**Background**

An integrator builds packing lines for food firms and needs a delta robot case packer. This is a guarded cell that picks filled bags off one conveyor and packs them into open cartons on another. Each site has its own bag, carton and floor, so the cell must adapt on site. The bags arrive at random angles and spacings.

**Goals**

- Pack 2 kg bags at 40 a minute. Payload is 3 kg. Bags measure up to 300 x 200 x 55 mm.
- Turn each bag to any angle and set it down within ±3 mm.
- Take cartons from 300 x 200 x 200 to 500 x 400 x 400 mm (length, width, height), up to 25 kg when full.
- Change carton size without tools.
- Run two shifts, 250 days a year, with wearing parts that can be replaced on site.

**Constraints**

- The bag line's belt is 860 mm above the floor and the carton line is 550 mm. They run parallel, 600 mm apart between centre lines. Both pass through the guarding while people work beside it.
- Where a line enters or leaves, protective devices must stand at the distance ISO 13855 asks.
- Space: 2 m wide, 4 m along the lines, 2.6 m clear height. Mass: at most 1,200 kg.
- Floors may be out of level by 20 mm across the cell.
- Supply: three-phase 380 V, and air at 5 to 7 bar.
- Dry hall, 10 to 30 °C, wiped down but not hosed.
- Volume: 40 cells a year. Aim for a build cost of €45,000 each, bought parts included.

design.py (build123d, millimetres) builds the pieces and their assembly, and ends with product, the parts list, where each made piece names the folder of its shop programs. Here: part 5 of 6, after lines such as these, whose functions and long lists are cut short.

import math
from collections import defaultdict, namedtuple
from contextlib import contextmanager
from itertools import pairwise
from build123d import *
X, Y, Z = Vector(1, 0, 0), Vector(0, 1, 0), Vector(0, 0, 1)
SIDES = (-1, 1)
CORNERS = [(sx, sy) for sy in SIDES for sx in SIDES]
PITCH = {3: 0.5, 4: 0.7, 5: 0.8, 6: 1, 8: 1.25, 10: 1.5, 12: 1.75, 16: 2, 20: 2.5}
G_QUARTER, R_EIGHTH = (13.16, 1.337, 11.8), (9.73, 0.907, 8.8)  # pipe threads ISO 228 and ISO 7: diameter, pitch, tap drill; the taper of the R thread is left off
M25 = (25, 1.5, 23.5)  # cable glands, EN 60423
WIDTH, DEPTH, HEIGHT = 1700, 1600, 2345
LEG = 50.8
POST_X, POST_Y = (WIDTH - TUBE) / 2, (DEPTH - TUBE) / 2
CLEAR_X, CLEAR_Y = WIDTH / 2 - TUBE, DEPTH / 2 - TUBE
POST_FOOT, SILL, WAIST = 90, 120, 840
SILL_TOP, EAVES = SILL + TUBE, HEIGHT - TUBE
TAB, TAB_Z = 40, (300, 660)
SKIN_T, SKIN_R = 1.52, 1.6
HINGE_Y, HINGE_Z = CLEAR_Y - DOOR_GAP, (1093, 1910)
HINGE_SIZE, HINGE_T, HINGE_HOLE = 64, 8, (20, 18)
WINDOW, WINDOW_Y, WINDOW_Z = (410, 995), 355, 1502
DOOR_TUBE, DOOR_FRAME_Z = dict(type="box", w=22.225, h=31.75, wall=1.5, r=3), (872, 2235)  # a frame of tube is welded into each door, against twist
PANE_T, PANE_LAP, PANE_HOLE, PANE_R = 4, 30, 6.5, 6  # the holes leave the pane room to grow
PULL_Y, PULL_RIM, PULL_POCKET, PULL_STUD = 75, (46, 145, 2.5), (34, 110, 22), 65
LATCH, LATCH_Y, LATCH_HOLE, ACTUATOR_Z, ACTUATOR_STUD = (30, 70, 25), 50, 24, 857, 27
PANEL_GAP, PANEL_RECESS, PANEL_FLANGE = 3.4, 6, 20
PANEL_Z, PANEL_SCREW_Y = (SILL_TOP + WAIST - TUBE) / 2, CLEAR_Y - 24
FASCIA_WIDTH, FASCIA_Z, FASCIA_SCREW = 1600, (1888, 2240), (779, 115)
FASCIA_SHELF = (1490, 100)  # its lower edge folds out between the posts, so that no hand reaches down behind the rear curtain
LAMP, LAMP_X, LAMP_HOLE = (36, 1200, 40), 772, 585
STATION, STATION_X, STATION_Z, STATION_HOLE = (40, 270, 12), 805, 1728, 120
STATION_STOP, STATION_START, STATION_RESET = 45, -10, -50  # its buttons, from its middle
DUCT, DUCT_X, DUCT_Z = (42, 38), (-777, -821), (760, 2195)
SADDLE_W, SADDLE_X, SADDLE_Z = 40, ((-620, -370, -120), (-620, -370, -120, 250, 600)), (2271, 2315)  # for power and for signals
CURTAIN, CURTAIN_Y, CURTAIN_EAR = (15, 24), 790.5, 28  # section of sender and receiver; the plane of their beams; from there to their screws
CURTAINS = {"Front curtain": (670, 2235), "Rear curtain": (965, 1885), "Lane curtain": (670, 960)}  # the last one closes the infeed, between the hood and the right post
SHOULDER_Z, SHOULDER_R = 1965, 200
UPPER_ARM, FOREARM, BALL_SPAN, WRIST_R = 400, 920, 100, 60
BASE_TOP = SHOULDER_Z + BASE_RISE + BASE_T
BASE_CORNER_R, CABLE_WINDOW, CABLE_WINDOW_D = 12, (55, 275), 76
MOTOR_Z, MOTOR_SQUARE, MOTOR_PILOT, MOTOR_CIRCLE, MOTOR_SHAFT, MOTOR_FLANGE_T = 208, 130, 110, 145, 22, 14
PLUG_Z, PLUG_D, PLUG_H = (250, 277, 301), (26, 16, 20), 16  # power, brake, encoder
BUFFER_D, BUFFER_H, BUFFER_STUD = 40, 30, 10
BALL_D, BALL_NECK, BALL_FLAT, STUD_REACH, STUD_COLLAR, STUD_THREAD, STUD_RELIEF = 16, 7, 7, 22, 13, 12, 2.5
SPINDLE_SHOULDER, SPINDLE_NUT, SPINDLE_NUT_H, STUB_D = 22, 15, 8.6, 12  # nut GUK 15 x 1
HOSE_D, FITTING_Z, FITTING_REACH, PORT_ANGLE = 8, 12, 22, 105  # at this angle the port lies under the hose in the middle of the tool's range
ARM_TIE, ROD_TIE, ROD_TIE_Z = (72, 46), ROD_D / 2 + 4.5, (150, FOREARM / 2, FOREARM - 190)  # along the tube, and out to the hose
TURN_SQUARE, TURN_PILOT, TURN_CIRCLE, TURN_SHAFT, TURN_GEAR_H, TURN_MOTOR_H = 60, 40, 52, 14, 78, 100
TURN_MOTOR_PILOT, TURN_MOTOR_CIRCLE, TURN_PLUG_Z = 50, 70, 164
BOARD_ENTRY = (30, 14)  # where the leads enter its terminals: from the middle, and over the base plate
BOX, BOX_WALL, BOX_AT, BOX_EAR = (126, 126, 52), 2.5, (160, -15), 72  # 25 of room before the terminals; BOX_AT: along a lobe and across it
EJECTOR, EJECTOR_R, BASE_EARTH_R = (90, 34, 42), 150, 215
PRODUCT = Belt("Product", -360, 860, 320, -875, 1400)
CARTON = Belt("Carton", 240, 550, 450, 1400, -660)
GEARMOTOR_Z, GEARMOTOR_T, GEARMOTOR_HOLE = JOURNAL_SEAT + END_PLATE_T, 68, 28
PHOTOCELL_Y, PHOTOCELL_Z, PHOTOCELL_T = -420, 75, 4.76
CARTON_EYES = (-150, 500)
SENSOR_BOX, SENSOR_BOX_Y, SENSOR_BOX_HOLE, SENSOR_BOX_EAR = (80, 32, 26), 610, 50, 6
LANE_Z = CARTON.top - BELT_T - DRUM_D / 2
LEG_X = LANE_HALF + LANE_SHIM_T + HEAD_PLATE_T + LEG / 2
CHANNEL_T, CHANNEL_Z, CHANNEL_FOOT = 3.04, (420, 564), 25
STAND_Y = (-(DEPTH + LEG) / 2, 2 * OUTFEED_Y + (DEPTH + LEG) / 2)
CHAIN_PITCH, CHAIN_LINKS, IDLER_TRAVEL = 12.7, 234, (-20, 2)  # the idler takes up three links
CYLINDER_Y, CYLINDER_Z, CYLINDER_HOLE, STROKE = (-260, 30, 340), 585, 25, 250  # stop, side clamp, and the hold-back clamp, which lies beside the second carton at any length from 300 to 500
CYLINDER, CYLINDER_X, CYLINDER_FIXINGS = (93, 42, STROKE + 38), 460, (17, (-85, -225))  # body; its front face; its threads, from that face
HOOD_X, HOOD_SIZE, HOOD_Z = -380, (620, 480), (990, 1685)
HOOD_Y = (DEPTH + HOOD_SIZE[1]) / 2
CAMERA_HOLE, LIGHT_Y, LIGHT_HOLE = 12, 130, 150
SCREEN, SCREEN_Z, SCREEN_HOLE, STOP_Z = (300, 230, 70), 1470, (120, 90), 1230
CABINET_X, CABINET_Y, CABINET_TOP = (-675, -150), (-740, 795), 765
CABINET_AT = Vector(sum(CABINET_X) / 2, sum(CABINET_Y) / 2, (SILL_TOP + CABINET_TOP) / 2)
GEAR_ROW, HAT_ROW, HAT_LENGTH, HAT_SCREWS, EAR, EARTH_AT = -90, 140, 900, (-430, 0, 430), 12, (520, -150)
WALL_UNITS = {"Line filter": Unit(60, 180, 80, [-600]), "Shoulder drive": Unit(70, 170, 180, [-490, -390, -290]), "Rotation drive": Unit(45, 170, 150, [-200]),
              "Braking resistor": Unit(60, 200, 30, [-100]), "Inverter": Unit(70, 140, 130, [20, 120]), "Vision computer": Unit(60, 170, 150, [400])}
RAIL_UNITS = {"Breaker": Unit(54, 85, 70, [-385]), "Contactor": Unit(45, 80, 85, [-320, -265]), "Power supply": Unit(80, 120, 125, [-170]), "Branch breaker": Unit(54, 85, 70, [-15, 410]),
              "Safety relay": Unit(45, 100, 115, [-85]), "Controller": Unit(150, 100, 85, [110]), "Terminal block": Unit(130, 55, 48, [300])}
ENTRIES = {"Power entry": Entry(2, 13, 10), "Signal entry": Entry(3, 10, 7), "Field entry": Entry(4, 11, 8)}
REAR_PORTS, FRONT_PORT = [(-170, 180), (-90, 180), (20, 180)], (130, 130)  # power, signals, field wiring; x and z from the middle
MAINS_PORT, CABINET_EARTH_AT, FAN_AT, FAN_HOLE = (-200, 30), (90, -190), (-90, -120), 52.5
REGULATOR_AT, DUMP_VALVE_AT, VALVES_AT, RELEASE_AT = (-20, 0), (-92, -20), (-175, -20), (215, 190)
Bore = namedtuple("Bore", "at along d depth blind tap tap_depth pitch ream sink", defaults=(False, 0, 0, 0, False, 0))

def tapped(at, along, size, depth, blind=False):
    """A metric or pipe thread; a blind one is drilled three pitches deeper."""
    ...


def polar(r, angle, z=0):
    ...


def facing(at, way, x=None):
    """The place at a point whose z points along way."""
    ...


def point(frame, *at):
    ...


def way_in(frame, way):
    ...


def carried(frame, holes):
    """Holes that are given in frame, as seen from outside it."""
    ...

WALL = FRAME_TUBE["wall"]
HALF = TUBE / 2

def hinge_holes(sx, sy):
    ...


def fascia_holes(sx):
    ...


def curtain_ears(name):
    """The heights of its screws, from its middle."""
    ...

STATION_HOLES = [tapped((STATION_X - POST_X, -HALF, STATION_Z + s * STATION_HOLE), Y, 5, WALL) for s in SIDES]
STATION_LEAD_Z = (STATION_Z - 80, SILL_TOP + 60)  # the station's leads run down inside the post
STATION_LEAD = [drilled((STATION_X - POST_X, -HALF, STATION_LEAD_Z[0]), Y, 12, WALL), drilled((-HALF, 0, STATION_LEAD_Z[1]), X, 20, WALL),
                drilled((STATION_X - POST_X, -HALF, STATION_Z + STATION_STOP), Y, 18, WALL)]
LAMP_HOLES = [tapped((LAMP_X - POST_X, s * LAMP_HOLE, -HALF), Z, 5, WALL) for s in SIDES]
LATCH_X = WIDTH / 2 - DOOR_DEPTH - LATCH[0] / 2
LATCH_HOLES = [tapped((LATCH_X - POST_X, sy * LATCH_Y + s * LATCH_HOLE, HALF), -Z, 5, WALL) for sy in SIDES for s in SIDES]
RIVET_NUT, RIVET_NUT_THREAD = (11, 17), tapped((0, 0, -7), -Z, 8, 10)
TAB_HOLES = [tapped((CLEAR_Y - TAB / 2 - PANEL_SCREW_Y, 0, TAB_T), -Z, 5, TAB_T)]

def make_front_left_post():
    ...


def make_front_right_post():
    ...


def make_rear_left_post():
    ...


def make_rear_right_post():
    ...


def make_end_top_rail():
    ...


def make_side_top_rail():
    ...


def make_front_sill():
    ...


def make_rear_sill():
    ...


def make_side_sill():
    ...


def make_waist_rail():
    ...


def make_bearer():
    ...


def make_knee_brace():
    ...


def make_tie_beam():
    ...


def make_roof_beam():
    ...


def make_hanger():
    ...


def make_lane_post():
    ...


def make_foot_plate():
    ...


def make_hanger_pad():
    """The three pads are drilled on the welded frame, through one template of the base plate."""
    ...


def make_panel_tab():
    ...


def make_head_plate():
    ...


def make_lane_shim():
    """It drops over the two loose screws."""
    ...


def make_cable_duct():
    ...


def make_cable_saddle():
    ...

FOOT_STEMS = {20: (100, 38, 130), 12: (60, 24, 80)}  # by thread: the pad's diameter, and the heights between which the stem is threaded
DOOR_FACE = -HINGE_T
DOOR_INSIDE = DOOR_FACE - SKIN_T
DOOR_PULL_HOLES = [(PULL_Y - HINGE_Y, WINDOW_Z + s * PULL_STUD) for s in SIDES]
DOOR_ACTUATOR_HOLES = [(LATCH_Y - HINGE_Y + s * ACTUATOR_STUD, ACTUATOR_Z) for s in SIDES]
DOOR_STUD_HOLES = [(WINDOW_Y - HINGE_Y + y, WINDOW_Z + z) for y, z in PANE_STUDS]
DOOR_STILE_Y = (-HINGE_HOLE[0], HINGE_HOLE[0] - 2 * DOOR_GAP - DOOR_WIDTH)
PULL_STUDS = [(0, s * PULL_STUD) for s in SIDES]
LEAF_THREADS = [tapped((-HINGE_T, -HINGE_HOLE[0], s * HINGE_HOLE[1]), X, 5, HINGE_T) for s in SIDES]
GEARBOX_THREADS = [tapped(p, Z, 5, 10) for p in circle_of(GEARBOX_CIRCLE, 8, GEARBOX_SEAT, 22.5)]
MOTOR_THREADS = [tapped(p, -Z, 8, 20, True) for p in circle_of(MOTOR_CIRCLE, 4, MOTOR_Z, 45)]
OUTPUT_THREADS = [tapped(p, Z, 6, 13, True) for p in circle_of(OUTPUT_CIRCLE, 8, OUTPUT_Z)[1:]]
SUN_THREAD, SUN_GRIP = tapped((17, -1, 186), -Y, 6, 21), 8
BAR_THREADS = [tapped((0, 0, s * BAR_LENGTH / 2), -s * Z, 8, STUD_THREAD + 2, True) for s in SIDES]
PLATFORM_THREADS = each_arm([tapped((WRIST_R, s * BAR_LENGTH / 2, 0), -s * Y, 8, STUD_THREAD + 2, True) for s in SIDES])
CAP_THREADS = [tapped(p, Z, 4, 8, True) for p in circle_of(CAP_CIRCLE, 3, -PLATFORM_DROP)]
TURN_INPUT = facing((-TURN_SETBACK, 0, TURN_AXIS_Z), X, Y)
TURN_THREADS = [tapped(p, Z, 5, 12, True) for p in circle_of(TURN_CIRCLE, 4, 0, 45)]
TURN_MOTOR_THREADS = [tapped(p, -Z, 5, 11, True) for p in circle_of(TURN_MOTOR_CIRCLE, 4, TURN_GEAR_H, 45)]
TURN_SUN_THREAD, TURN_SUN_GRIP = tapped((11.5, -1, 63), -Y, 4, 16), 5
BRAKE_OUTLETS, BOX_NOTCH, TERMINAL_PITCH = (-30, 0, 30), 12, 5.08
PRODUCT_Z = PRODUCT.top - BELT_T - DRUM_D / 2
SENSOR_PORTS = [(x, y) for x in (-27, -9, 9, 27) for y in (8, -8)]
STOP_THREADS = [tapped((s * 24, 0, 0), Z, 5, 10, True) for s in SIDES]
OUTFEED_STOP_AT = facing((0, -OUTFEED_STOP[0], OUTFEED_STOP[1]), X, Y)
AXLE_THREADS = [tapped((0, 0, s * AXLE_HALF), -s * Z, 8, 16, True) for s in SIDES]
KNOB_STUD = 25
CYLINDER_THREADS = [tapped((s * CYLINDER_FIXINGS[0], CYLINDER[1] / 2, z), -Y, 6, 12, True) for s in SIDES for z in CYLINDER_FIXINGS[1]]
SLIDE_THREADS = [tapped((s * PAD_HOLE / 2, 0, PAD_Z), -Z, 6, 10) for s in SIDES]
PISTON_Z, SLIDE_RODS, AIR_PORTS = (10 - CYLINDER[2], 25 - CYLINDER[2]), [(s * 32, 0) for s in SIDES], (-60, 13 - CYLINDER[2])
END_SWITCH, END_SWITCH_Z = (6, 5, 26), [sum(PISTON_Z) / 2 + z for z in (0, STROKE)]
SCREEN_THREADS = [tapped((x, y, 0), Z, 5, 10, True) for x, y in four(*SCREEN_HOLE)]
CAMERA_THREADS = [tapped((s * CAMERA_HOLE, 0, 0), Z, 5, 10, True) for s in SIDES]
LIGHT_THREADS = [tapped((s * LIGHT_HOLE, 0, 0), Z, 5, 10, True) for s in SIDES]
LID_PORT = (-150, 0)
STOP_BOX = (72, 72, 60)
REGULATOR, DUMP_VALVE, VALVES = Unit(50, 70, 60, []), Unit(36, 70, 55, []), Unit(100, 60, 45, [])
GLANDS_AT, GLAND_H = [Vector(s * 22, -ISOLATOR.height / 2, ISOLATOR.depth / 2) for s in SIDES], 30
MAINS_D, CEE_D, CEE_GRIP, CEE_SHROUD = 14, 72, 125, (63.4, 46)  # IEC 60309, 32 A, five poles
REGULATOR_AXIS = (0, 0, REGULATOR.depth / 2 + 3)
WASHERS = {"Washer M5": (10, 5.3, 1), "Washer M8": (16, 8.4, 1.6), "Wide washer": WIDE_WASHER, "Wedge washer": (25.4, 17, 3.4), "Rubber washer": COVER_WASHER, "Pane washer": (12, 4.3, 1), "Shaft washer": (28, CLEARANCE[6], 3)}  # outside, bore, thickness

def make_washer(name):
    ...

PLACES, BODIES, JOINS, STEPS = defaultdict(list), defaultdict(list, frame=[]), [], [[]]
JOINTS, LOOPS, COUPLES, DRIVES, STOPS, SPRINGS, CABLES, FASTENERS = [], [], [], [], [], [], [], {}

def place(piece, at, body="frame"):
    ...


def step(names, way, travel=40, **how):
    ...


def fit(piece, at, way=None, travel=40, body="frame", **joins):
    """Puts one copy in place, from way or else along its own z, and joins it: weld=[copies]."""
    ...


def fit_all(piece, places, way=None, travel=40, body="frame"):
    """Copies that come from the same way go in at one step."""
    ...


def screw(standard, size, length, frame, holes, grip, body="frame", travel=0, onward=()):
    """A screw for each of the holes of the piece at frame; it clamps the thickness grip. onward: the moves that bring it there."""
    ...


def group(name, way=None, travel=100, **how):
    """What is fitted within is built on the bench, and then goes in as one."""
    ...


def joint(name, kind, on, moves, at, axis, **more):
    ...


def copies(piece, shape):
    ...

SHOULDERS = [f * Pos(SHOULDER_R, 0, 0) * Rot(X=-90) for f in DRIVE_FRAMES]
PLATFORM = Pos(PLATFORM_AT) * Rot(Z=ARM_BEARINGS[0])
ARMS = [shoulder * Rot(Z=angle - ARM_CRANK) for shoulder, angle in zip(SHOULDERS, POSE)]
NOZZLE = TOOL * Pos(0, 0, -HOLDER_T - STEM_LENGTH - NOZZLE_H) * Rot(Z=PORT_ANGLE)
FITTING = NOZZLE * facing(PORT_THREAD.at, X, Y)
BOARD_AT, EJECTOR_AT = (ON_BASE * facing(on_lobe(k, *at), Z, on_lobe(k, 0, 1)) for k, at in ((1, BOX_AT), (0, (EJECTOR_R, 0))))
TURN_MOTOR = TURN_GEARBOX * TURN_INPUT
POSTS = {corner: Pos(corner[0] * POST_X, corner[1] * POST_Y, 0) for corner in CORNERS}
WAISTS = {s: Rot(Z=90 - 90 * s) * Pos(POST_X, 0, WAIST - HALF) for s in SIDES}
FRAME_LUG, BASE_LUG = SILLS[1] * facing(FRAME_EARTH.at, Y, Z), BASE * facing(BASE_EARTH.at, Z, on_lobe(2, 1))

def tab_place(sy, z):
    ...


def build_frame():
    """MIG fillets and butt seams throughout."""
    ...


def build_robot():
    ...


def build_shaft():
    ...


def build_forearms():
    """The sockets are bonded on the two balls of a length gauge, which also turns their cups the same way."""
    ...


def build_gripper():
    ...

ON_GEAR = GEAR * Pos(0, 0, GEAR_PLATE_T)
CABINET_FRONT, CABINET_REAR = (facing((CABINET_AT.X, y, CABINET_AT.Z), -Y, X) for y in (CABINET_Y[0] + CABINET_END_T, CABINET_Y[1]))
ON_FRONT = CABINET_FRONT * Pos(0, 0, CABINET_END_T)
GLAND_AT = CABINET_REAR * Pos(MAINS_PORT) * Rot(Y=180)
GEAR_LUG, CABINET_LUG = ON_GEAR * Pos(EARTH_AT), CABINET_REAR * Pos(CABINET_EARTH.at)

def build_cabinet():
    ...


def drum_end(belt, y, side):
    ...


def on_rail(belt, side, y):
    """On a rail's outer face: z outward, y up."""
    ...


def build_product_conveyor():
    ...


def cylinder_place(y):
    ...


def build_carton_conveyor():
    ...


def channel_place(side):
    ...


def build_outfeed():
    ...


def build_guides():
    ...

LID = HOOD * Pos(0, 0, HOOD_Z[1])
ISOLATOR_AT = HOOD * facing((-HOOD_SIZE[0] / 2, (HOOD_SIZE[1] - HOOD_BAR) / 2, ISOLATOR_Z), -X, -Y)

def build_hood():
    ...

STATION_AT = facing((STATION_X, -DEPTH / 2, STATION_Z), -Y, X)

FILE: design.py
def build_doors():
    step([place("Fascia", facing((0, CLEAR_Y, sum(FASCIA_Z) / 2), -Y, X))], None, path=[Y * -(FASCIA_SHELF[1] + 10), X * 1800])  # through the right door's opening, before the lamps are in its way
    for s in SIDES:
        screw("ISO7380", 5, 8, POSTS[s, 1], fascia_holes(s), SKIN_T)
    for s in SIDES:
        fit("Lamp", Pos(s * LAMP_X, 0, EAVES) * Rot(Y=180))
        screw("ISO4762", 5, 10, Rot(Z=90 - 90 * s) * Pos(POST_X, 0, HEIGHT - HALF), LAMP_HOLES, 3)
    step([place("Button station", STATION_AT), *[place(name, STATION_AT * Pos(0, y, STATION[2])) for name, y in (("Station stop", STATION_STOP), ("Start button", STATION_START), ("Black button", STATION_RESET))]], -Y)
    screw("ISO7380", 5, 20, POSTS[1, -1], STATION_HOLES, STATION[2])
    fit("Post grommet", POSTS[1, -1] * facing(STATION_LEAD[1].at + X * WALL, -X), travel=10)
    for sx, sy in CORNERS:
        hand, turn = sx * sy, Rot(Z=90 - 90 * sx)
        body = f"{'front' if sy < 0 else 'rear'} {'left' if sx < 0 else 'right'} door"
        switch = fit("Door switch", Pos(sx * LATCH_X, sy * LATCH_Y, WAIST))
        screw("ISO4762", 5, 30, WAISTS[sx], [h for h in LATCH_HOLES if h.at.Y * hand > 0], LATCH[2])
        at = turn * Pos(WIDTH / 2 + HINGE_T, hand * HINGE_Y, 0)
        with group(body, sx * X, 60):
            door, inside = fit("Right door" if hand > 0 else "Left door", at, body=body), at * Pos(DOOR_INSIDE - DOOR_TUBE["w"] / 2, 0, 0)
            stiles = [fit(name, inside * Pos(0, hand * y, 0), -sx * X, body=body, weld=[door]) for name, y in zip(("Hinge stile", "Door stile"), DOOR_STILE_Y)]
            for s, z in zip(SIDES, DOOR_FRAME_Z):
                fit("Door rail", inside * facing((0, hand * sum(DOOR_STILE_Y) / 2, z - s * DOOR_TUBE["h"] / 2), Y, X), -sx * X, body=body, weld=[door, *stiles])
            for y, z in DOOR_STUD_HOLES + DOOR_ACTUATOR_HOLES:
                fit("Door stud", at * facing((DOOR_FACE, hand * y, z), -X), sx * X, body=body, press=[door])
            fit("Pane", at * facing((DOOR_INSIDE, hand * (WINDOW_Y - HINGE_Y), WINDOW_Z), -X, Y), body=body)
            fit("Switch actuator", at * facing((DOOR_INSIDE, hand * (LATCH_Y - HINGE_Y), ACTUATOR_Z), -X, Y), body=body)
            fit("Door pull", at * facing((DOOR_FACE, hand * (PULL_Y - HINGE_Y), WINDOW_Z), X, Y), body=body)
            fit_all("Pane washer", [at * facing((DOOR_INSIDE - PANE_T, hand * y, z), -X) for y, z in DOOR_STUD_HOLES], body=body)
            for holes, grip in ((DOOR_STUD_HOLES, PANE_T + WASHERS["Pane washer"][2]), (DOOR_ACTUATOR_HOLES, PANE_T), (DOOR_PULL_HOLES, 0)):
                fit_all("Nut M4", [at * facing((DOOR_INSIDE - grip, hand * y, z), -X) for y, z in holes], body=body)
            for z in HINGE_Z:
                hinge = at * Pos(0, 0, z) * Rot(X=90 - 90 * hand)
                leaves = step([place("Hinge post leaf", hinge), place("Hinge door leaf", hinge, body)], sx * X)
                screw("ISO7380", 5, 10, hinge, LEAF_THREADS, SKIN_T + DOOR_TUBE["wall"], body, travel=40)
        screw("ISO4762", 5, 8, POSTS[sx, sy], hinge_holes(sx, sy), HINGE_T - 5.2)
        joint(body, "hinge", "frame", body, point(at, 0, 0, WINDOW_Z), hand * Z, range=[0, 180], holds_by="hand")
        STOPS.extend([{"joint": body, "at": 0, "between": [door, switch]}, {"joint": body, "at": 180, "between": leaves}])
    fit("Lower panel", facing((WIDTH / 2 - PANEL_RECESS, 0, PANEL_Z), -X, -Y), X)  # on the left, the cabinet's doors stand in its place
    for sy in SIDES:
        for z in TAB_Z:
            screw("ISO7380", 5, 8, tab_place(sy, z), TAB_HOLES, SKIN_T)


def curtain_place(name, x, side, end, ears):
    """On the post's face at x, on that side of the opening; ears: the way along y to its screws."""
    return facing((x, end * CURTAIN_Y, sum(CURTAINS[name]) / 2), -side * X, ears * Y)


CURTAIN_PLACES = {"Front curtain": [curtain_place("Front curtain", s * CLEAR_X, s, -1, 1) for s in SIDES], "Rear curtain": [curtain_place("Rear curtain", s * CLEAR_X, s, 1, -1) for s in SIDES],
                  "Lane curtain": [curtain_place("Lane curtain", HOOD_X + HOOD_SIZE[0] / 2, -1, 1, 1), curtain_place("Lane curtain", CLEAR_X, 1, 1, -1)]}


def build_curtains():
    for name, places in CURTAIN_PLACES.items():
        for at in places:
            step([place(name, at)], None, path=[way_in(at, Z) * 120, *[Z * -20] * (name == "Rear curtain"), Y * -1800])
            screw("ISO4762", 5, 8, at, [tapped((CURTAIN_EAR, y, 0), -Z, 5, WALL) for y in curtain_ears(name)], 3)


# ================================================================ Cables and hoses
BLACK_LEAD, GREY_LEAD, EARTH_LEAD, AIR_HOSE = "black rubber", "#8d9094 plastic", "#8fb52a plastic", "#2f45d8 plastic"
LOOM_Y, LOOM_TOP, LOOM_DROP = (DEPTH + DUCT[1]) / 2, HEIGHT + 40, (345, 2215)
PORTS = [point(CABINET_REAR, *at) for at in REAR_PORTS] + [point(CABINET_FRONT, *FRONT_PORT)]
AIR_HOSE_BOW = [(-350, -805, 550), (-400, -860, 630), (-530, -885, 700), (-612, -885, 836), (-680, -880, 1170), (-690, -880, 1510), (-700, -880, 2005), (-637, -880, 2242), (-525, -870, 2331),
                (-375, -800, 2357), (-140, -680, 2345), (45, -545, 2230), (40, -340, 2135)]
TURN_CABLE_BOW = [(205, 190, 2250), (165, 175, 2320), (85, 158, 2350), (5, 145, 2325)]
TURN_SIGNAL_BOW = [(170, 180, 2185), (145, 170, 2230), (95, 160, 2243)]
UNDER_BELT, OVER_SILLS, OVER_LEDGE, OVER_BASE = 740, SILL_TOP + 25, CABINET_TOP + 8, BASE_TOP + 60


def laid(d, corners, body="frame"):
    """Straight from corner to corner, and round each on a radius of four diameters."""
    corners = [Vector(p) for p in corners]
    ways = [(b - a).normalized() for a, b in pairwise(corners)]
    points = [[body, corners[0], ways[0]]]
    for p, (a, b) in zip(corners[1:], pairwise(ways)):
        setback = max(2, 4 * d * math.tan(math.radians(a.get_angle(b) / 2)))
        points += [[body, p - a * setback, a], [body, p + b * setback, b]] if a.get_angle(b) > 0.1 else []
    return [*points, [body, corners[-1], ways[-1]]]


def cable(d, finish, *corners):
    CABLES.append({"d": d, "finish": finish, "through": laid(d, corners)})


def bowed(first, points, last):
    """A free curve through points."""
    points = [Vector(p) for p in points]
    return [["frame", p, way] for p, way in zip(points, [first, *[(c - a).normalized() for a, c in zip(points, points[2:])], last])]


def loom(middle, u, v):
    """The line that keeps its place (u, v) in a bundle round all corners."""
    middle = [Vector(p) for p in middle]
    ways, offset = [(b - a).normalized() for a, b in pairwise(middle)], Vector(u, 0, v)
    line = [middle[0] + offset]
    for p, a, b in zip(middle[1:], ways, [*ways[1:], ways[-1]]):
        mitre = offset - a * (offset.dot(a + b) / a.dot(a + b))
        line.append(p + mitre)
        offset = mitre - b * mitre.dot(b)
    return line


def bundle(middle, entry):
    """The places of a square bundle, from its core outward."""
    steps = [(k - (entry.side - 1) / 2) * entry.pitch for k in range(entry.side)]
    return (loom(middle, u, v) for u, v in sorted(((u, v) for u in steps for v in steps), key=lambda p: math.hypot(*p)))


def terminal(name, k=0, end=1, x=0):
    """A terminal at the top (end 1) or bottom (-1) of a unit in the cabinet."""
    unit, row = (WALL_UNITS[name], GEAR_ROW) if name in WALL_UNITS else (RAIL_UNITS[name], HAT_ROW)
    return point(ON_GEAR, unit.places[k] + x, row + end * 0.4 * unit.height, unit.depth - 10)


def moved(p, **to):
    return Vector(to.get("x", p.X), to.get("y", p.Y), to.get("z", p.Z))


def from_cabinet(d, finish, start, lines, *onward, upto=None):
    line = next(lines)[:upto]
    cable(d, finish, start, moved(start, x=min(line[0].X, CABINET_AT.X)), *line, *onward)


def motor_entry(k, plug):
    """Down through the base plate and into the plug of a shoulder's motor."""
    x, z = CABLE_WINDOW[0] - SHOULDER_R, PLUG_Z[plug]
    return [point(SHOULDERS[k], *p) for p in ((x, SHOULDER_Z - OVER_BASE, z), (x, 0, z), (1 - MOTOR_SQUARE / 2 - PLUG_H, 0, z))]


def lug_end(lug):
    return point(lug, 15, 0, 5)


def wire_cabinet():
    drives = [("Shoulder drive", k) for k in range(3)] + [("Rotation drive", 0)]
    small = [drives[3], ("Inverter", 0), ("Inverter", 1)]
    mains = [(("Breaker", 0, -1), ("Line filter", 0, -1)), (("Line filter", 0, 1), ("Contactor", 0, 1)), (("Contactor", 0, -1), ("Contactor", 1, 1)),
             (("Breaker", 0, -1, 15), ("Branch breaker", 1, 1)), (("Branch breaker", 1, -1), ("Power supply", 0, -1)), (("Contactor", 1, -1, 12), ("Branch breaker", 0, 1)),
             *[(("Contactor", 1, -1), (*drive, 1, -12)) for drive in drives[:3]], *[(("Branch breaker", 0, -1), (*drive, 1, -12)) for drive in small],
             (("Braking resistor", 0, -1), ("Shoulder drive", 2, 1, 25)), *[((*a, 1, -26), (*b, 1, -26)) for a, b in pairwise(drives[:3])]]
    control = [(("Power supply", 0, 1), ("Terminal block", 0, 1, -55)), *[(("Terminal block", 0, 1, x), (name, 0, 1)) for x, name in ((-40, "Controller"), (-25, "Safety relay"), (-10, "Vision computer"))],
               (("Terminal block", 0, -1, 10), (*drives[3], -1, -20)), *[((*a, -1, -20), (*b, -1, -27)) for a, b in pairwise(drives[::-1])],
               *[(("Terminal block", 0, -1, 18 + 7 * k), ("Inverter", k, -1, 20)) for k in range(2)],
               (("Safety relay", 0, -1), ("Braking resistor", 0, -1, 20)), *[(("Braking resistor", 0, -1, -20), ("Contactor", k, 1, 14)) for k in range(2)],
               (("Safety relay", 0, 1, -20), ("Contactor", 1, 1, -16)), (("Contactor", 1, -1, -16), ("Contactor", 0, 1, -16)), (("Contactor", 0, -1, -16), ("Safety relay", 0, -1, -20)),  # the mirror contacts in series
               *[(("Safety relay", 0, 1, 6), (*drive, -1, 15)) for drive in drives],
               *[((*a, -1, -15), (*b, -1, -8)) for a, b in pairwise([("Controller", 0), *drives, ("Inverter", 0), ("Inverter", 1)])], (("Controller", 0, -1, 50), ("Vision computer", 0, -1, -8)),
               *[((*drive, -1, 27), ("Terminal block", 0, -1, 10 * drive[1] - 30)) for drive in drives[:3]], (("Safety relay", 0, -1, 8), ("Controller", 0, -1, 30))]
    lane = CABINET_AT.X + 38
    for d, finish, (a, b) in [*[(8, BLACK_LEAD, ends) for ends in mains], *[(4, GREY_LEAD, ends) for ends in control]]:
        a, b, lane = terminal(*a), terminal(*b), lane - d
        cable(d, finish, a, moved(a, x=lane), moved(b, x=lane), b)
    gland, breaker, fan, fan_terminal = point(GLAND_AT, 0, 0, -8), terminal("Breaker"), point(CABINET_REAR, *FAN_AT, -6), terminal("Terminal block", 0, -1, -50)
    cable(10, BLACK_LEAD, gland, gland - Y * 70, Vector(CABINET_AT.X, gland.Y - 70, breaker.Z), moved(breaker, x=CABINET_AT.X), breaker)
    cable(4, GREY_LEAD, fan, moved(fan, y=fan_terminal.Y), fan_terminal + X * -40, fan_terminal)
    start, end = terminal("Terminal block", 0, 1, 20), point(ON_FRONT, *RELEASE_AT, -20)
    cable(4, GREY_LEAD, start, moved(start, x=CABINET_AT.X + 50), Vector(CABINET_AT.X + 50, end.Y + 30, end.Z), end + Y * 30, end)
    for x, lug in ((55, GEAR_LUG), (45, CABINET_LUG)):
        start, end = terminal("Terminal block", 0, -1, x), lug_end(lug)
        cable(4, EARTH_LEAD, start, moved(start, x=CABINET_AT.X), moved(end + way_in(lug, Z) * 50, x=CABINET_AT.X), end)
    start, end = terminal("Terminal block", 0, -1, 35), gland - Z * 6
    cable(4, EARTH_LEAD, start, moved(start, x=CABINET_AT.X - 20), Vector(CABINET_AT.X - 20, end.Y - 45, start.Z), end - Y * 45, end)


def wire_robot():
    """Power and signals leave the cabinet's rear, climb the two ducts, follow the rear rail and drop beside a hanger."""
    looms = []
    for port, duct_x, rear, rail_z, cross_x, entry in zip(PORTS, DUCT_X, (915, 955), SADDLE_Z, (-10, -55), ENTRIES.values()):
        looms.append(bundle([moved(port, y=CABINET_Y[1] - 80), moved(port, y=rear), (duct_x, rear, port.Z), (duct_x, LOOM_Y, port.Z), (duct_x, LOOM_Y, rail_z), (cross_x, LOOM_Y, rail_z),
                             (cross_x, LOOM_Y, LOOM_TOP), (cross_x, LOOM_DROP[0], LOOM_TOP), (cross_x, *LOOM_DROP)], entry))
    power, signals = looms
    outside, inside = BOX[1] / 2 + 24, BOX[1] / 2 - 6
    from_cabinet(7, BLACK_LEAD, terminal("Terminal block", 0, 1, 10), signals, (110, 160, LOOM_DROP[1] - 20), *[point(BOARD_AT, 0, y, z) for y, z in ((outside, 90), (outside, BOARD_ENTRY[1]), (inside, BOARD_ENTRY[1]))])
    for k in range(-2, 3):  # its cores fan out inside the box
        ends = [point(BOARD_AT, x, y, BOARD_ENTRY[1]) for x, y in ((k, inside), (k * TERMINAL_PITCH, BOARD_ENTRY[0]))]
        CABLES.append({"d": 2, "finish": BLACK_LEAD, "through": [["frame", p, way_in(BOARD_AT, -Y)] for p in ends]})
    for k, x in enumerate(BRAKE_OUTLETS):
        from_cabinet(10, BLACK_LEAD, terminal("Shoulder drive", k, 1, 8), power, *motor_entry(k, 0))
        from_cabinet(7, BLACK_LEAD, terminal("Shoulder drive", k, -1), signals, *motor_entry(k, 2))
        cable(5, BLACK_LEAD, *[point(BOARD_AT, x, -y, z) for y, z in (BOARD_ENTRY, (outside, BOARD_ENTRY[1]), (outside, 110))], *motor_entry(k, 1))
    from_cabinet(7, BLACK_LEAD, terminal("Rotation drive", 0, -1, 8), signals, (130, 205, OVER_BASE + 15))
    CABLES[-1]["through"] += bowed(Z, [*TURN_SIGNAL_BOW, point(TURN_MOTOR, -TURN_SQUARE / 2 - 10, 0, TURN_PLUG_Z)], way_in(TURN_MOTOR, X))
    from_cabinet(9, BLACK_LEAD, terminal("Rotation drive", 0, 1, 8), power, (150, 235, LOOM_DROP[1] - 20))
    CABLES[-1]["through"] += bowed(Z, [*TURN_CABLE_BOW, point(TURN_MOTOR, 0, TURN_SQUARE / 2 - 1 + PLUG_H, TURN_PLUG_Z)], -Z)
    from_cabinet(5, BLACK_LEAD, terminal("Controller", 0, 1, -60), signals, *[point(EJECTOR_AT, -EJECTOR[0] / 2 + x, 0, 30) for x in (-50, 16)])
    from_cabinet(4, EARTH_LEAD, terminal("Terminal block", 0, 1, 52), signals, lug_end(BASE_LUG) + Z * 40, lug_end(BASE_LUG))
    for s in SIDES:
        end, x = Vector(s * LAMP_X, LAMP_HOLE - 20, EAVES - LAMP[2] / 2), s * (CLEAR_X - 50)
        from_cabinet(5, GREY_LEAD, terminal("Terminal block", 0, 1, 32 + 8 * s), signals, (x, LOOM_Y, SADDLE_Z[1]), (x, LOOM_Y, LOOM_TOP - 20), (x, end.Y + 70, LOOM_TOP - 20), (x, end.Y + 70, end.Z), end + Y * 70, end, upto=5)


def gearmotor_point(belt, side, *at):
    return point(drum_end(belt, belt.head, side) * Pos(0, 0, GEARMOTOR_Z), *at)


def curtain_lead(name, side, z, out):
    """Up the post from the height z, out beside a light curtain, and into its lower end."""
    at = CURTAIN_PLACES[name][side]
    end, beside = (moved(point(at, x, 0, CURTAIN[1] / 2 + 1), z=CURTAINS[name][0] + 15) for x in (CURTAIN[0] / 2, CURTAIN[0] / 2 + out))
    return [moved(beside, z=z), beside, end]


def wire_line():
    rear = bundle([moved(PORTS[2], y=CABINET_Y[1] - 70), moved(PORTS[2], y=1000)], ENTRIES["Field entry"])
    for d, start, at in ((8, terminal("Inverter", 0, 1, 10), (55, -170, 108)), (5, terminal("Controller", 0, 1, -45), (55, -272, 40))):
        end = gearmotor_point(PRODUCT, -1, *at)
        from_cabinet(d, BLACK_LEAD, start, rear, moved(end, z=480), end)
    end = lug_end(FRAME_LUG)
    from_cabinet(4, EARTH_LEAD, terminal("Terminal block", 0, 1, 60), rear, moved(end, y=1000), end)
    beside_hood = HOOD_X - HOOD_SIZE[0] / 2 - 14
    for d, start, end in ((7, terminal("Controller", 0, 1, -30), Vector(beside_hood, HOOD_Y - 100, SCREEN_Z - SCREEN[1] / 2)), (5, terminal("Safety relay", 0, 1, -6), Vector(beside_hood, HOOD_Y, STOP_Z - STOP_BOX[1] / 2))):
        from_cabinet(d, GREY_LEAD, start, rear, moved(end, z=UNDER_BELT), end)
    for s, d, end in ((0, 6, (-22, 0, -40)), (-1, 4, (LID_PORT[0], 17 - LIGHT_Y, -14)), (1, 4, (LID_PORT[0], LIGHT_Y - 17, -14))):
        port, drop = point(LID, LID_PORT[0], 10 * s, end[2]), Vector(beside_hood, DEPTH / 2 + 62 + 8 * s, UNDER_BELT)
        from_cabinet(d, GREY_LEAD, terminal("Vision computer", 0, 1, 12 + 8 * s), rear, drop, moved(drop, z=HOOD_Z[1] + 40), moved(port, z=HOOD_Z[1] + 40), port, point(LID, *end))
    cell, x = point(on_rail(PRODUCT, -1, PHOTOCELL_Y), -18, PHOTOCELL_Z - 8, -13), CABINET_X[0] - 30
    from_cabinet(5, GREY_LEAD, terminal("Controller", 0, 1, -15), rear, (x, 900, OVER_LEDGE), (x, cell.Y + 60, OVER_LEDGE), (x, cell.Y + 60, PRODUCT_Z), (cell.X - 60, cell.Y + 60, PRODUCT_Z), cell + Y * 40, cell)
    for sx in SIDES:  # the two switches of a side are linked in series
        first, second = (Vector(sx * (LATCH_X - LATCH[0] / 2), sy * LATCH_Y, WAIST + LATCH[2] / 2) for sy in (1, -1))
        x, z = sx * (CLEAR_X - 30), OVER_LEDGE if sx < 0 else OVER_SILLS + 60
        way = [(x, 900, z), (x, first.Y, z)] if sx < 0 else [(PORTS[2].X + 6, 1000, z), (x, 1000, z), (x, 160, z), (x, 160, first.Z)]
        from_cabinet(5, GREY_LEAD, terminal("Safety relay", 0, sx, 4), rear, *way, moved(first, x=x), first)
        cable(5, GREY_LEAD, first - Y * LATCH[1] / 2 + X * sx * LATCH[0] / 2, second + Y * LATCH[1] / 2 + X * sx * LATCH[0] / 2)
    for k, (name, side, z) in enumerate((("Rear curtain", 0, OVER_LEDGE + 8), ("Lane curtain", 0, LANE_Z + 60), ("Rear curtain", 1, OVER_SILLS + 100), ("Lane curtain", 1, OVER_SILLS + 110))):
        drop, *onward = curtain_lead(name, side, z, 45 if name == "Rear curtain" else 25)
        if side:  # under the carton lane to the right post
            way = [(PORTS[2].X - 6 * k, 1000, z), (drop.X - 40, 1000, z), drop - X * 40]
        elif name == "Rear curtain":
            way = [(drop.X + 30, 900, z), drop + X * 30]
        else:
            way = [(drop.X - 80, 900, z), moved(drop, y=900)]
        from_cabinet(5, GREY_LEAD, terminal("Safety relay", 0, 1, 12 + 2 * k), rear, *way, drop, *onward)
    trunk = point(on_rail(CARTON, 1, SENSOR_BOX_Y), 20, -SENSOR_BOX[1] / 2, SENSOR_BOX[2] / 2 + 3)
    low = OVER_SILLS + 80
    from_cabinet(8, GREY_LEAD, terminal("Controller", 0, 1, 15), rear, (PORTS[2].X + 22, 1000, low), (CLEAR_X - 140, 1000, low), (CLEAR_X - 140, trunk.Y, low), trunk - Z * 90, trunk)
    front = bundle([moved(PORTS[3], y=CABINET_Y[0] + 90), moved(PORTS[3], y=CABINET_Y[0] - 50), moved(PORTS[3], y=CABINET_Y[0] - 50, z=OVER_SILLS + 20)], ENTRIES["Signal entry"])
    box = gearmotor_point(CARTON, 1, 25, -135, 108)
    from_cabinet(7, BLACK_LEAD, terminal("Inverter", 1, 1, 10), front, (box.X, -POST_Y - 30, OVER_SILLS + 20), moved(box, y=-POST_Y - 30), box)
    buttons = Vector(STATION_X, -DEPTH / 2, STATION_LEAD_Z[0])
    for angle, start, end in ((90, terminal("Controller", 0, 1, 45), buttons + Z * 3), (210, terminal("Safety relay", 0, -1, -14), buttons - Z * 3), (330, terminal("Safety relay", 0, -1, -8), point(STATION_AT, 0, STATION_STOP, -30))):
        place_in_post = polar(3.2, angle)  # start, reset, emergency stop
        x, y, z = STATION_X + 2 * place_in_post.X, place_in_post.X - POST_Y, STATION_LEAD_Z[1] + place_in_post.Y
        from_cabinet(5, GREY_LEAD, start, front, (CLEAR_X - 80, y, z), (x, y, z), (x, y + 10, end.Z), moved(end, y=end.Y + 12), end)
    for side, z in enumerate((OVER_SILLS + 20, OVER_SILLS + 55)):
        from_cabinet(5, GREY_LEAD, terminal("Safety relay", 0, -1, 14 + 5 * side), front, *curtain_lead("Front curtain", side, z, 25))
    end = point(channel_place(-1) * OUTFEED_STOP_AT, 0, -STOP_BOX[1] / 2, STOP_BOX[2] / 2)
    x, z = CARTON.x - LEG_X - LEG / 2 - 6, CHANNEL_Z[0] - 40
    from_cabinet(5, GREY_LEAD, terminal("Safety relay", 0, -1, -4), front, (x - 40, -DEPTH / 2, OVER_SILLS + 20), (x, STAND_Y[0], z), (x, STAND_Y[0] - 80, z), (end.X, STAND_Y[0] - 200, z), moved(end, z=z), end)
    for d, start, unit, (x, z) in ((6, terminal("Controller", 0, 1, 60), VALVES, (VALVES_AT[0] + 35, VALVES_AT[1])), (5, terminal("Safety relay", 0, 1, 9), DUMP_VALVE, DUMP_VALVE_AT)):
        end = point(ON_FRONT, x, z - 0.4 * unit.height, unit.depth - 10)
        from_cabinet(d, GREY_LEAD, start, front, (end.X, end.Y - 50, OVER_SILLS + 20), end - Y * 50, end)


def wire_lane():
    """The cylinders' end switches and the cartons' photocells are plugged into the sensor box."""
    box, over = on_rail(CARTON, 1, SENSOR_BOX_Y), CYLINDER_Z + CYLINDER[1] / 2 + 18
    starts = [[point(cylinder_place(y), 0, -CYLINDER[1] / 2 - END_SWITCH[1], z)] for y in CYLINDER_Y for z in END_SWITCH_Z]
    starts += [[point(on_rail(CARTON, 1, y), x, PHOTOCELL_Z - 8, -13) for x in (18, 58)] for y in CARTON_EYES]
    for n, (start, port) in enumerate(zip(starts, SENSOR_PORTS)):
        end, rise = point(box, *port, SENSOR_BOX[2] + 8), moved(start[-1], z=over)
        run = moved(rise, x=end.X + 25 + 4 * n)
        cable(3, GREY_LEAD, *start, rise, run, moved(run, y=end.Y), moved(end, x=run.X), end)


def lay_hoses():
    left, right = (point(ON_FRONT, REGULATOR_AT[0] + s * REGULATOR.width / 2, REGULATOR_AT[1] + 20, REGULATOR_AXIS[2]) for s in SIDES)
    supply = right - Z * 35
    cable(10, AIR_HOSE, (-WIDTH / 2, -DEPTH / 2 - 60, 5), (supply.X + 50, -DEPTH / 2 - 60, 5), supply + X * 50, supply)
    feed = moved(left, y=left.Y + 10, z=left.Z - 35)
    dump_valve = [moved(feed, x=CABINET_AT.X + DUMP_VALVE_AT[0] + s * DUMP_VALVE.width / 2) for s in SIDES]
    cable(8, AIR_HOSE, feed, dump_valve[1])
    cable(8, AIR_HOSE, dump_valve[0], moved(feed, x=CABINET_AT.X + VALVES_AT[0] + VALVES.width / 2))
    for n, end in enumerate(point(cylinder_place(y), CYLINDER[0] / 2, 0, z) for y in CYLINDER_Y for z in AIR_PORTS):
        elbow = end + Y * 35
        port, run = point(ON_FRONT, VALVES_AT[0] - 40 + 12 * n, VALVES_AT[1] - VALVES.height / 2, 22), Vector(CLEAR_X - 90 + 7 * n, 0, OVER_SILLS + 7 * (n % 2))
        corner = moved(run, y=port.Y + 7 * (n // 2))
        cable(6, BLACK_LEAD, port, moved(corner, x=port.X), corner, moved(run, y=elbow.Y), elbow - Z * 140, elbow, end)
    # The ejector's air is taken ahead of the dump valve, so that a stop doesn't drop the bag; it goes up the front post and over the roof.
    inlet = point(EJECTOR_AT, EJECTOR[0] / 2 - 16, 0, 25)
    CABLES.append({"d": 8, "finish": AIR_HOSE, "through": bowed(X, [right, *AIR_HOSE_BOW, inlet], way_in(EJECTOR_AT, -X))})
    # The vacuum hose comes to the first arm along its axis, and follows it and a rod to the nozzle.
    window = point(SHOULDERS[1], CABLE_WINDOW[0] - SHOULDER_R - 22, 0, CABLE_WINDOW[1])
    rod_at, outlet = PLACES["Forearm tube"][0], point(EJECTOR_AT, 0, -EJECTOR[1] / 2, 25)
    through = laid(HOSE_D, [outlet, outlet + way_in(EJECTOR_AT, -Y) * 40, moved(window, z=outlet.Z + 20), window, point(SHOULDERS[0], 0, 0, -125)])
    through += [["arm 1", point(ARMS[0], *p), way_in(ARMS[0], Vector(way).normalized())] for p, way in (((ARM_TIE[0] - 10, 0, -ARM_TIE[1]), X), ((ARM_TIE[0] + 10, 0, -ARM_TIE[1]), X), ((250, 0, -32), X), ((350, 20, -62), (2, 1, -1)))]
    through += [["rod 1a", point(rod_at, ROD_TIE, 0, z), way_in(rod_at, Z)] for z in ROD_TIE_Z]
    through += [["platform", point(PLATFORM, WRIST_R + 10, -BALL_SPAN / 2 - 40, 0), -Z]]
    # Below the platform it bows out, long enough to wrap half a turn round the stem either way.
    through += [["platform", point(NOZZLE, polar(72, 80, 135)), -Z], ["spindle", point(FITTING, 0, FITTING_REACH, FITTING_Z), -Z]]
    CABLES.append({"d": HOSE_D, "finish": BLACK_LEAD, "through": through})


def lay_mains_lead():
    """From the plug on the floor up to the isolator, and from there to the cabinet's gland."""
    inlet, outlet = (point(ISOLATOR_AT, at - Y * GLAND_H) for at in GLANDS_AT)
    bend, gland = moved(inlet, z=CEE_D / 2), point(GLAND_AT, 0, 0, -8)
    plug = bend - Y * 200
    fit("Mains plug", facing(plug, -Y))
    cable(MAINS_D, BLACK_LEAD, plug, bend, inlet)
    cable(MAINS_D, BLACK_LEAD, outlet, moved(outlet, z=gland.Z), gland + Y * 170, gland)


def lay_cables():
    lay_mains_lead()
    wire_cabinet()
    wire_robot()
    wire_line()
    wire_lane()
    lay_hoses()


# ================================================================ Materials, finishes and bought parts
WHITE, BLACK, DARK, ALLOY, BLACK_ALLOY, STAINLESS = "#e4e3dd paint", "#17181b paint", "#2c2d31 paint", "aluminium", "#17181b anodised aluminium", "stainless steel"
CARBON, GREY, DARK_PLASTIC = "#121316 plastic", "#b9bcbf plastic", "#1c1d20 plastic"


def made(material, finish, *names, **more):
    return {name: {"folder": name.lower().replace(" ", "_"), "material": material, "finish": finish, **more} for name in names}


def bought(what, finish, material, grams, holes=(), male=(), **more):
    """holes: its tapped holes; male: (d, pitch, from z, to z) of threads on its axis."""
    threads = threads_of(holes, male)
    return {"bought": what, "finish": finish, "material": material, "grams": grams, **({"threads": threads} if threads else {}), **more}


def threads_of(holes=(), male=()):
    return [*[{"male": False, "d": h.tap, "pitch": h.pitch, "from": h.at, "to": h.at + h.along * h.tap_depth} for h in holes if h.tap],
            *[{"male": True, "d": d, "pitch": pitch, "from": [0, 0, z0], "to": [0, 0, z1]} for d, pitch, z0, z1 in male]]

def piece_list():
    steel, plastic, alloy = "steel C45", "ABS", "aluminium 6061-T6"
    gearbox = "planetary gearbox, flange type, size 110, 20:1, 3 arcmin, with taper bearings and lip seal"
    servo = "AC servo motor 130 flange, 1.5 kW 400 V, 4.8 N m at 3000 rpm, 24 V spring brake, 23-bit multi-turn encoder"
    small_gearbox, small_servo = "right-angle planetary gearbox, size 60, 10:1, output shaft 14 cross-drilled 4 to order", "AC servo motor 60 flange, 400 W 400 V, 1.27 N m at 3000 rpm, 23-bit multi-turn encoder"
    upper_joint, lower_joint = "universal joint DIN 808, 28 x 60, bores 14 and 11/16 hexagon", "universal joint DIN 808, 28 x 60, bores 12"
    gearmotor, roller = "geared AC motor 0.37 kW 400 V with encoder, worm 20:1, hollow shaft 18", "conveyor roller 50 x 480, sealed bearings, axle 12 tapped M8, sprocket 08B 14 teeth"
    cylinder, hinge = "guided air cylinder, bore 25, stroke 250, two 16 guide rods in plain bushes, flow controls and two end switches 24 V", "screw-on hinge 64 x 64, black, opens 180 degrees"
    station, stop, regulator = "slim push-button station 24 V: two-channel emergency stop, start, reset", "emergency stop in its box, two channels, 24 V", "filter regulator G1/2 with gauge and lockable dump valve, 10 bar"
    idler, island = "chain tensioner: idler sprocket 08B-1, 22 teeth, on a sealed ball bearing and a stud tapped M8", "valve island, three 5/2 valves, 24 V 1 W each, with a sandwich regulator for each of the two clamps"
    latch = "quarter-turn cabinet latch on a plate, square key 7, with an O-ring as its friction brake"
    return {
        **made("mild steel S235", WHITE, "Front left post", "Front right post", "Rear left post", "Rear right post", "End top rail", "Side top rail", "Front sill", "Rear sill", "Side sill", "Waist rail",
               "Bearer", "Knee brace", "Tie beam", "Roof beam", "Hanger", "Hanger pad", "Foot plate", "Panel tab", "Lane post", "Cradle", "Buffer bracket", "Hinge stile", "Door stile", "Door rail"),
        **made("steel DC01", WHITE, "Cable duct", "Cable saddle", "Right door", "Left door", "Lower panel", "Cabinet shell", "Cabinet top", "Cabinet front", "Cabinet rear", "Cabinet door", "Cabinet stile", "Cabinet mullion", "Cabinet ledge"),
        **made("steel DC01", DARK, "Fascia", "Hood end panel", "Hood side panel", "Hood screen panel", "Hood lid"),
        **made("aluminium 5052-H32", ALLOY, "Gear plate", "Rotation plate"),
        **made("PC", "clear", "Pane"),
        **made("mild steel S235", "zinc steel", "Product drum tube", "Carton drum tube", "Idle journal", "Drive journal"),
        **made("stainless steel 304", STAINLESS, "Head plate", "Stand leg", "Stand bar", "Leg plate", "Roller channel", "Sprocket guard", "Chain guard", "Product bed", "Carton bed", "Fence", "Cylinder bracket", "Photocell plate",
               "Outfeed carrier", "Lane carrier", "Infeed carrier", "Short guide rod", "Long guide rod", "Hood post", "Hood end rail", "Hood side rail", "Gripper stem", "Bearing cap",
               "Left channel", "Chain case end", "Sprocket skirt", "Guide flare", "Hanger shim", "Guide shim", "Lane shim", "Nip cover", "Curtain post", "Isolator post"),
        **made("HDPE", "#1fd6a0 plastic", "Outfeed strip", "Lane strip", "Infeed strip"),
        **made("aluminium 6063-T6", ALLOY, "Product rail", "Carton rail"),
        **made(alloy, BLACK_ALLOY, "End plate", "Jack block", "Guide clamp", "Arm hub", "Elbow head", "Shaft collar"),
        **made(alloy, ALLOY, "Base plate", "Hex shaft", "Tool holder", "Nozzle", "Rotation pillar"),
        **made(alloy, ALLOY, "Platform", threads=threads_of(PLATFORM_THREADS + CAP_THREADS)),
        **made("aluminium 7075-T6", ALLOY, "Elbow bar", threads=threads_of(BAR_THREADS)),
        **made("aluminium 7075-T6", BLACK_ALLOY, "Socket", "Shaft plug"),
        **made("aluminium A356", BLACK, "Drive housing"),
        **made("ABS", "#f1f0ec plastic", "Motor cover"),
        **made("PA12", "#9a9b9b paint", "Board box"),
        **made("stainless steel 316", "chrome", "Ball stud", threads=threads_of(male=[(8, PITCH[8], STUD_REACH + STUD_RELIEF, STUD_REACH + STUD_THREAD)])),
        **made("stainless steel 303", STAINLESS, "Spindle", "Inner spacer", "Outer spacer"),
        **made("stainless steel 304", STAINLESS, "Rod spring"),
        **made("acetal (POM)", "white plastic", "Liner", "Piston", "Stop pad", "Clamp pad"),
        **made("acetal (POM)", DARK_PLASTIC, "Shaft guide", "Nip guard", "Chain guide"),
        **made("FR4", "green", "Brake board"),
        **{name: {"bought": standard} for name, standard in FASTENERS.items()},
        **{f"Nut M{size}": {"bought": f"ISO4032 M{size}"} for size in (4, 8, 12, 20)},
        **{f"Dowel {size}": {"bought": f"ISO2338 {size}"} for size in ("4x8", "4x20", "5x12", "6x16", "8x24", "10x30")},
        **{f"{name} bearing {ring} ring": {"bought": f"BEARING {number}"} for name, number in (("Spindle", 6003), ("Drum", 6004)) for ring in ("inner", "outer")},
        "Washer M5": {"bought": "ISO7089 M5"}, "Washer M8": {"bought": "ISO7089 M8"}, "Lock nut": {"bought": "ISO7040 M5"}, "Door stud": {"bought": "STUD M4x12"}, "Clinch nut": {"bought": "CLINCH M5"}, "Standoff": {"bought": "STANDOFF M6x12"},
        "Spindle nut": bought("self-locking shaft nut GUK 15 x 1 with nylon insert", "zinc steel", steel, 13, [Bore(Vector(), Z, SPINDLE_NUT, SPINDLE_NUT_H, False, SPINDLE_NUT, SPINDLE_NUT_H, 1)]),
        "Wedge washer": bought("wedge-locking washer pair M16, 17 x 25.4 x 3.4", "zinc steel", steel, 7),
        "Wide washer": bought("large washer ISO 7093 8.4 x 24 x 2", STAINLESS, "stainless steel 304", 6),
        "Rivet nut": bought("knurled rivet nut M8 with flush head, grip 3.5 to 6", "zinc steel", steel, 5, [RIVET_NUT_THREAD]),
        "Spring pin": bought("coiled spring pin ISO 8750 4 x 28", STAINLESS, "spring steel", 2),
        "Spring anchor": bought("centre-grooved pin 4 x 40 with a spring neck at each end, stainless", STAINLESS, "stainless steel 304", 3.8),
        "Key": bought("parallel key DIN 6885 A 6 x 6 x 40", "steel", steel, 11),
        "Shaft washer": bought("shaft end washer 6.6 x 28 x 3", "zinc steel", steel, 14),
        "Rubber washer": bought("self-adhesive rubber washer 5.3 x 16 x 2", "black rubber", "rubber EPDM", 0.5),
        "Pane washer": bought("nylon washer DIN 9021 4.3 x 12 x 1", "white plastic", "PA6", 0.1),
        "Board spacer": bought("spacer 3.2 x 6 x 8, polyamide", "white plastic", "PA6", 0.2),
        "Button nut": bought("panel nut M12 x 0.75", "nickel", "brass C360", 2, [Bore(Vector(), Z, 12, 3, False, 12, 3, 0.75)]),
        "Large foot": bought("levelling foot M20, pad 100, 15 kN", "#4a4a48 paint", steel, 750, male=[(20, PITCH[20], *FOOT_STEMS[20][1:])]),
        "Small foot": bought("levelling foot M12, pad 60, 5 kN", "#4a4a48 paint", steel, 170, male=[(12, PITCH[12], *FOOT_STEMS[12][1:])]),
        "Tube cap": bought("ribbed tube insert for 2 inch square tube", DARK_PLASTIC, "LDPE", 12),
        "Guide cap": bought("ribbed end cap for the guide profile 38 x 19", DARK_PLASTIC, "LDPE", 5),
        "Hinge post leaf": bought(hinge, BLACK, "zinc", 110), "Hinge door leaf": bought(hinge, BLACK, "zinc", 95, LEAF_THREADS),
        "Door switch": bought("guard door safety switch 24 V, two channels, with holding magnet 40 N", GREY, plastic, 120), "Switch actuator": bought("coded actuator with keeper plate for the door switch", GREY, plastic, 45),
        "Door pull": bought("flush pull 145 x 46 with two M4 studs", "chrome", "zinc", 150, threads=[{"male": True, "d": 4, "pitch": PITCH[4], "from": [*at, 0], "to": [*at, -8]} for at in PULL_STUDS]),
        "Lamp": bought("LED machine batten 1200, 24 V 18 W", "white plastic", "PC", 650),
        "Button station": bought(station, "#d6cf7c plastic", plastic, 150), "Black button": bought(station, DARK_PLASTIC, plastic, 4), "Start button": bought(station, "#4fd49a plastic", plastic, 4),
        "Station stop": bought(station, "#8e1a1a plastic", plastic, 10),
        "Shoulder gearbox": bought(gearbox, BLACK, steel, 4600, GEARBOX_THREADS + MOTOR_THREADS), "Shoulder output": bought(gearbox, "steel", steel, 2300, OUTPUT_THREADS), "Shoulder sun": bought(gearbox, "steel", steel, 450, [SUN_THREAD]),
        "Shoulder stator": bought(servo, BLACK, steel, 5000), "Shoulder brake": bought(servo, BLACK, steel, 1500), "Shoulder encoder": bought(servo, DARK_PLASTIC, "PA6-GF30", 250), "Shoulder rotor": bought(servo, "steel", steel, 2200),
        "Rotation gearbox": bought(small_gearbox, ALLOY, steel, 1300, TURN_THREADS + carried(TURN_INPUT, TURN_MOTOR_THREADS)), "Rotation output": bought(small_gearbox, "steel", steel, 300), "Rotation sun": bought(small_gearbox, "steel", steel, 100, [TURN_SUN_THREAD]),
        "Rotation stator": bought(small_servo, "#3c3d40 paint", steel, 950), "Rotation rotor": bought(small_servo, "steel", steel, 350),
        "Buffer": bought("polyurethane buffer 40 x 30, M8 stud", "black rubber", "TPU", 60, male=[(8, PITCH[8], 0, -BUFFER_STUD)]),
        "Arm tube": bought("roll-wrapped carbon-fibre tube, tapered 70 to 40, wall 2.5, ends trimmed and notched", CARBON, "carbon fibre", 200),
        "Forearm tube": bought("high-modulus carbon-fibre tube 20 x 17", CARBON, "carbon fibre", 117),
        "Shaft tube": bought("carbon-fibre tube 28 x 25, cross-drilled", CARBON, "carbon fibre", 110),
        "Gearbox yoke": bought(upper_joint, STAINLESS, steel, 57), "Upper cross": bought(upper_joint, STAINLESS, steel, 16), "Hex yoke": bought(upper_joint, STAINLESS, steel, 46),
        "Stub yoke": bought(lower_joint, STAINLESS, steel, 62), "Lower cross": bought(lower_joint, STAINLESS, steel, 16),
        "Thumb screw": bought("knurled thumb screw DIN 464 M6 x 16 with nylon locking patch", STAINLESS, "stainless steel 303", 30, male=[(6, PITCH[6], 0, -16)]),
        "Suction cup": bought("bellows suction cup 54 for bags, food grade, G1/4", "black rubber", "silicone", 30, male=[(*G_QUARTER[:2], 0, 9)]),
        "Hose fitting": bought("swivel elbow push-in fitting R1/8 with thread sealant, for 8 tube", "nickel", "brass C360", 12, male=[(*R_EIGHTH[:2], 0, -7)]),
        "Ejector": bought("vacuum ejector with valve, filter and vacuum switch, 24 V 2 W, 200 l/min", ALLOY, alloy, 320),
        "Release button": bought("key switch 12, momentary, 24 V 3 A", STAINLESS, "stainless steel 303", 12, male=[(12, 0.75, 0, -12)]),
        **{f"{b.name} belt": bought(f"food-grade polyurethane conveyor belt {b.width} x 2, hot-spliced", "#2a9df0 plastic", "TPU", round(2.3e-3 * b.width * (2 * abs(b.head - b.tail) + 245))) for b in (PRODUCT, CARTON)},
        "Gearmotor": bought(gearmotor, "#3a3c3f paint", alloy, 8200), "Gearmotor sleeve": bought(gearmotor, "steel", steel, 700),
        "Roller axle": bought(roller, "zinc steel", steel, 460, AXLE_THREADS), "Roller shell": bought(roller, "chrome", steel, 1250),
        "Drum sprocket": bought("sprocket 08B-1, 22 teeth, bolt-on, bore 25", "blackened steel", steel, 720), "Chain": bought(f"roller chain ISO 606 08B-1, {CHAIN_LINKS} links", "blackened steel", steel, 2050),
        "Idler stud": bought(idler, "zinc steel", steel, 80, AXLE_THREADS[1:]), "Idler sprocket": bought(idler, "blackened steel", steel, 520),
        "Star knob": bought("star knob 40, M8 x 25", DARK_PLASTIC, "PA6-GF30", 28, male=[(8, PITCH[8], 0, -KNOB_STUD)]),
        "Cylinder body": bought(cylinder, ALLOY, alloy, 2000, CYLINDER_THREADS), "Cylinder slide": bought(cylinder, "chrome", steel, 1500, SLIDE_THREADS),
        "Cylinder switch": bought(cylinder, DARK_PLASTIC, "PA6", 5),
        "Photocell": bought("diffuse photocell with background suppression, 24 V", "#8c918a plastic", plastic, 60),
        "Sensor box": bought("sensor distribution box 24 V, eight M8 sockets, with its trunk lead", DARK_PLASTIC, "PBT-GF30 V0", 130),
        "Camera": bought("1.3 megapixel machine vision camera with 8 mm lens, 24 V 4 W", BLACK, alloy, 260, CAMERA_THREADS),
        "Bar light": bought("LED bar light 340, 24 V 12 W", "white plastic", alloy, 380, LIGHT_THREADS),
        "Touch screen": bought("12 inch touch panel in its housing, 24 V 15 W", GREY, alloy, 3200, SCREEN_THREADS),
        "Stop box": bought(stop, "yellow plastic", "PC", 180, STOP_THREADS), "Stop button": bought(stop, "red plastic", "PC", 25),
        "Line filter": bought("three-phase line filter 400 V 25 A", "zinc steel", steel, 1100),
        "Shoulder drive": bought("servo drive 400 V 1.5 kW, 16 A peak, with safe torque off and brake output", DARK_PLASTIC, plastic, 1800),
        "Rotation drive": bought("servo drive 400 V 400 W, 5 A peak, with safe torque off", DARK_PLASTIC, plastic, 900),
        "Braking resistor": bought("braking resistor 50 ohm 300 W with thermal switch", ALLOY, alloy, 650),
        "Inverter": bought("frequency inverter 400 V 0.4 kW, EtherCAT, with a 24 V input for its logic", GREY, plastic, 1000),
        "Vision computer": bought("fanless vision computer 24 V 35 W", ALLOY, alloy, 1400),
        "Breaker": bought("three-pole circuit breaker 400 V C20", "white plastic", "PA6 V0", 350), "Contactor": bought("contactor 400 V 25 A, coil 24 V, mirror contact", GREY, "PA6 V0", 480),
        "Branch breaker": bought("three-pole circuit breaker 400 V C6", "white plastic", "PA6 V0", 350),
        "Power supply": bought("power supply 400 V to 24 V 20 A", ALLOY, alloy, 1300), "Safety relay": bought("configurable safety relay 24 V, eight two-channel inputs, monitored reset, contactor feedback, delayed contacts", "yellow plastic", "PC V0", 300),
        "Controller": bought("motion controller and PLC 24 V 20 W, EtherCAT and Ethernet, 32 in, 16 out", DARK_PLASTIC, "PC V0", 700), "Terminal block": bought("row of 24 spring terminals, with earth terminals and a 4 A fuse for each 24 V branch", GREY, "PA6 V0", 240),
        "Earth lug": bought("earth ring terminal M5 for 6 mm2", "tin", "copper", 3),
        "Cable gland": bought("cable gland M25 x 1.5 for cables of 11 to 17", GREY, "PA6", 22, male=[(*M25[:2], 0, -8)]),
        "Latch housing": bought(latch, "chrome", "zinc", 18), "Latch cam": bought(latch, "zinc steel", steel, 32),
        **{name: bought(f"safety light curtain type 4, sender or receiver, 24 V 2.5 W, field {high - low}, resolution 14, 8 ms, with blanking and carton recognition", ALLOY, alloy, round(0.55 * (high - low)))
           for name, (low, high) in CURTAINS.items()},
        "Top hat rail": bought("top-hat rail EN 60715, 35 x 7.5 x 900", "zinc steel", "galvanised steel DX51D", 300),
        "Mains plug": bought("mains plug IEC 60309, 400 V 32 A, 3P+N+E, IP44, with cord grip", "#a8262a plastic", "PA6", 270),
        "Isolator": bought("lockable mains isolator 400 V 25 A in its box, with earth terminal and two cable glands M25", GREY, "PC V0", 380), "Fan": bought("filter fan 120, 24 V 6 W, with guard", DARK_PLASTIC, "PBT-GF30 V0", 260),
        "Filter regulator": bought(regulator, ALLOY, alloy, 620), "Regulator knob": bought(regulator, DARK_PLASTIC, "acetal (POM)", 40),
        "Valve island": bought(island, "#a9c8ea plastic", alloy, 420), "Clamp regulator": bought(island, DARK_PLASTIC, "acetal (POM)", 60),
        "Dump valve": bought("two-channel safety exhaust valve with soft start, G1/4, 24 V 3 W, open to the air when dead", ALLOY, alloy, 380),
        "Grommet": bought("rubber grommet for a 64 hole", "black rubber", "rubber EPDM", 14),
        **{name: bought(f"rubber cable entry with strain relief for a 64 hole, {e.side ** 2} cables to {e.d}", "black rubber", "rubber EPDM", 35) for name, e in ENTRIES.items()},
        "Hose tie": bought("cable tie 4.8 x 100", DARK_PLASTIC, "PA6", 0.8), "Arm tie": bought("cable tie 4.8 x 300", DARK_PLASTIC, "PA6", 2),
        "Post grommet": bought("rubber grommet for a 20 hole", "black rubber", "rubber EPDM", 1.5),
        "Notch grommet": bought("slotted rubber cable grommet for a 12 notch", "black rubber", "rubber EPDM", 1.5),
    }


if __name__ == "__main__":
    build_frame()
    build_robot()
    build_carton_conveyor()
    build_outfeed()
    build_cabinet()
    build_product_conveyor()
    build_hood()
    build_guides()
    build_shaft()
    build_forearms()
    build_gripper()
    build_doors()
    build_curtains()
    lay_cables()

    assembly = Compound(children=[
        *copies("Front left post", make_front_left_post()),  # Front left post
        *copies("Side sill", make_side_sill()),  # Side sill
        *copies("Waist rail", make_waist_rail()),  # Waist rail
        *copies("Rear left post", make_rear_left_post()),  # Rear left post
        *copies("Front sill", make_front_sill()),  # Front sill
        *copies("Rear sill", make_rear_sill()),  # Rear sill
        *copies("Front right post", make_front_right_post()),  # Front right post
        *copies("Rear right post", make_rear_right_post()),  # Rear right post
        *copies("Bearer", make_bearer()),  # Bearer
        *copies("Side top rail", make_side_top_rail()),  # Side top rail
        *copies("End top rail", make_end_top_rail()),  # End top rail
        *copies("Knee brace", make_knee_brace()),  # Knee brace
        *copies("Tie beam", make_tie_beam()),  # Tie beam
        *copies("Roof beam", make_roof_beam()),  # Roof beam
        *copies("Hanger", make_hanger()),  # Hanger
        *copies("Hanger pad", make_hanger_pad()),  # Hanger pad
        *copies("Lane post", make_lane_post()),  # Lane post
        *copies("Head plate", make_head_plate()),  # Head plate
        *copies("Lane shim", make_lane_shim()),  # Lane shim
        *copies("Wide washer", make_washer("Wide washer")),  # Wide washer
        *copies("Foot plate", make_foot_plate()),  # Foot plate
        *copies("Panel tab", make_panel_tab()),  # Panel tab
        *copies("Cable duct", make_cable_duct()),  # Cable duct
        *copies("Cable saddle", make_cable_saddle()),  # Cable saddle
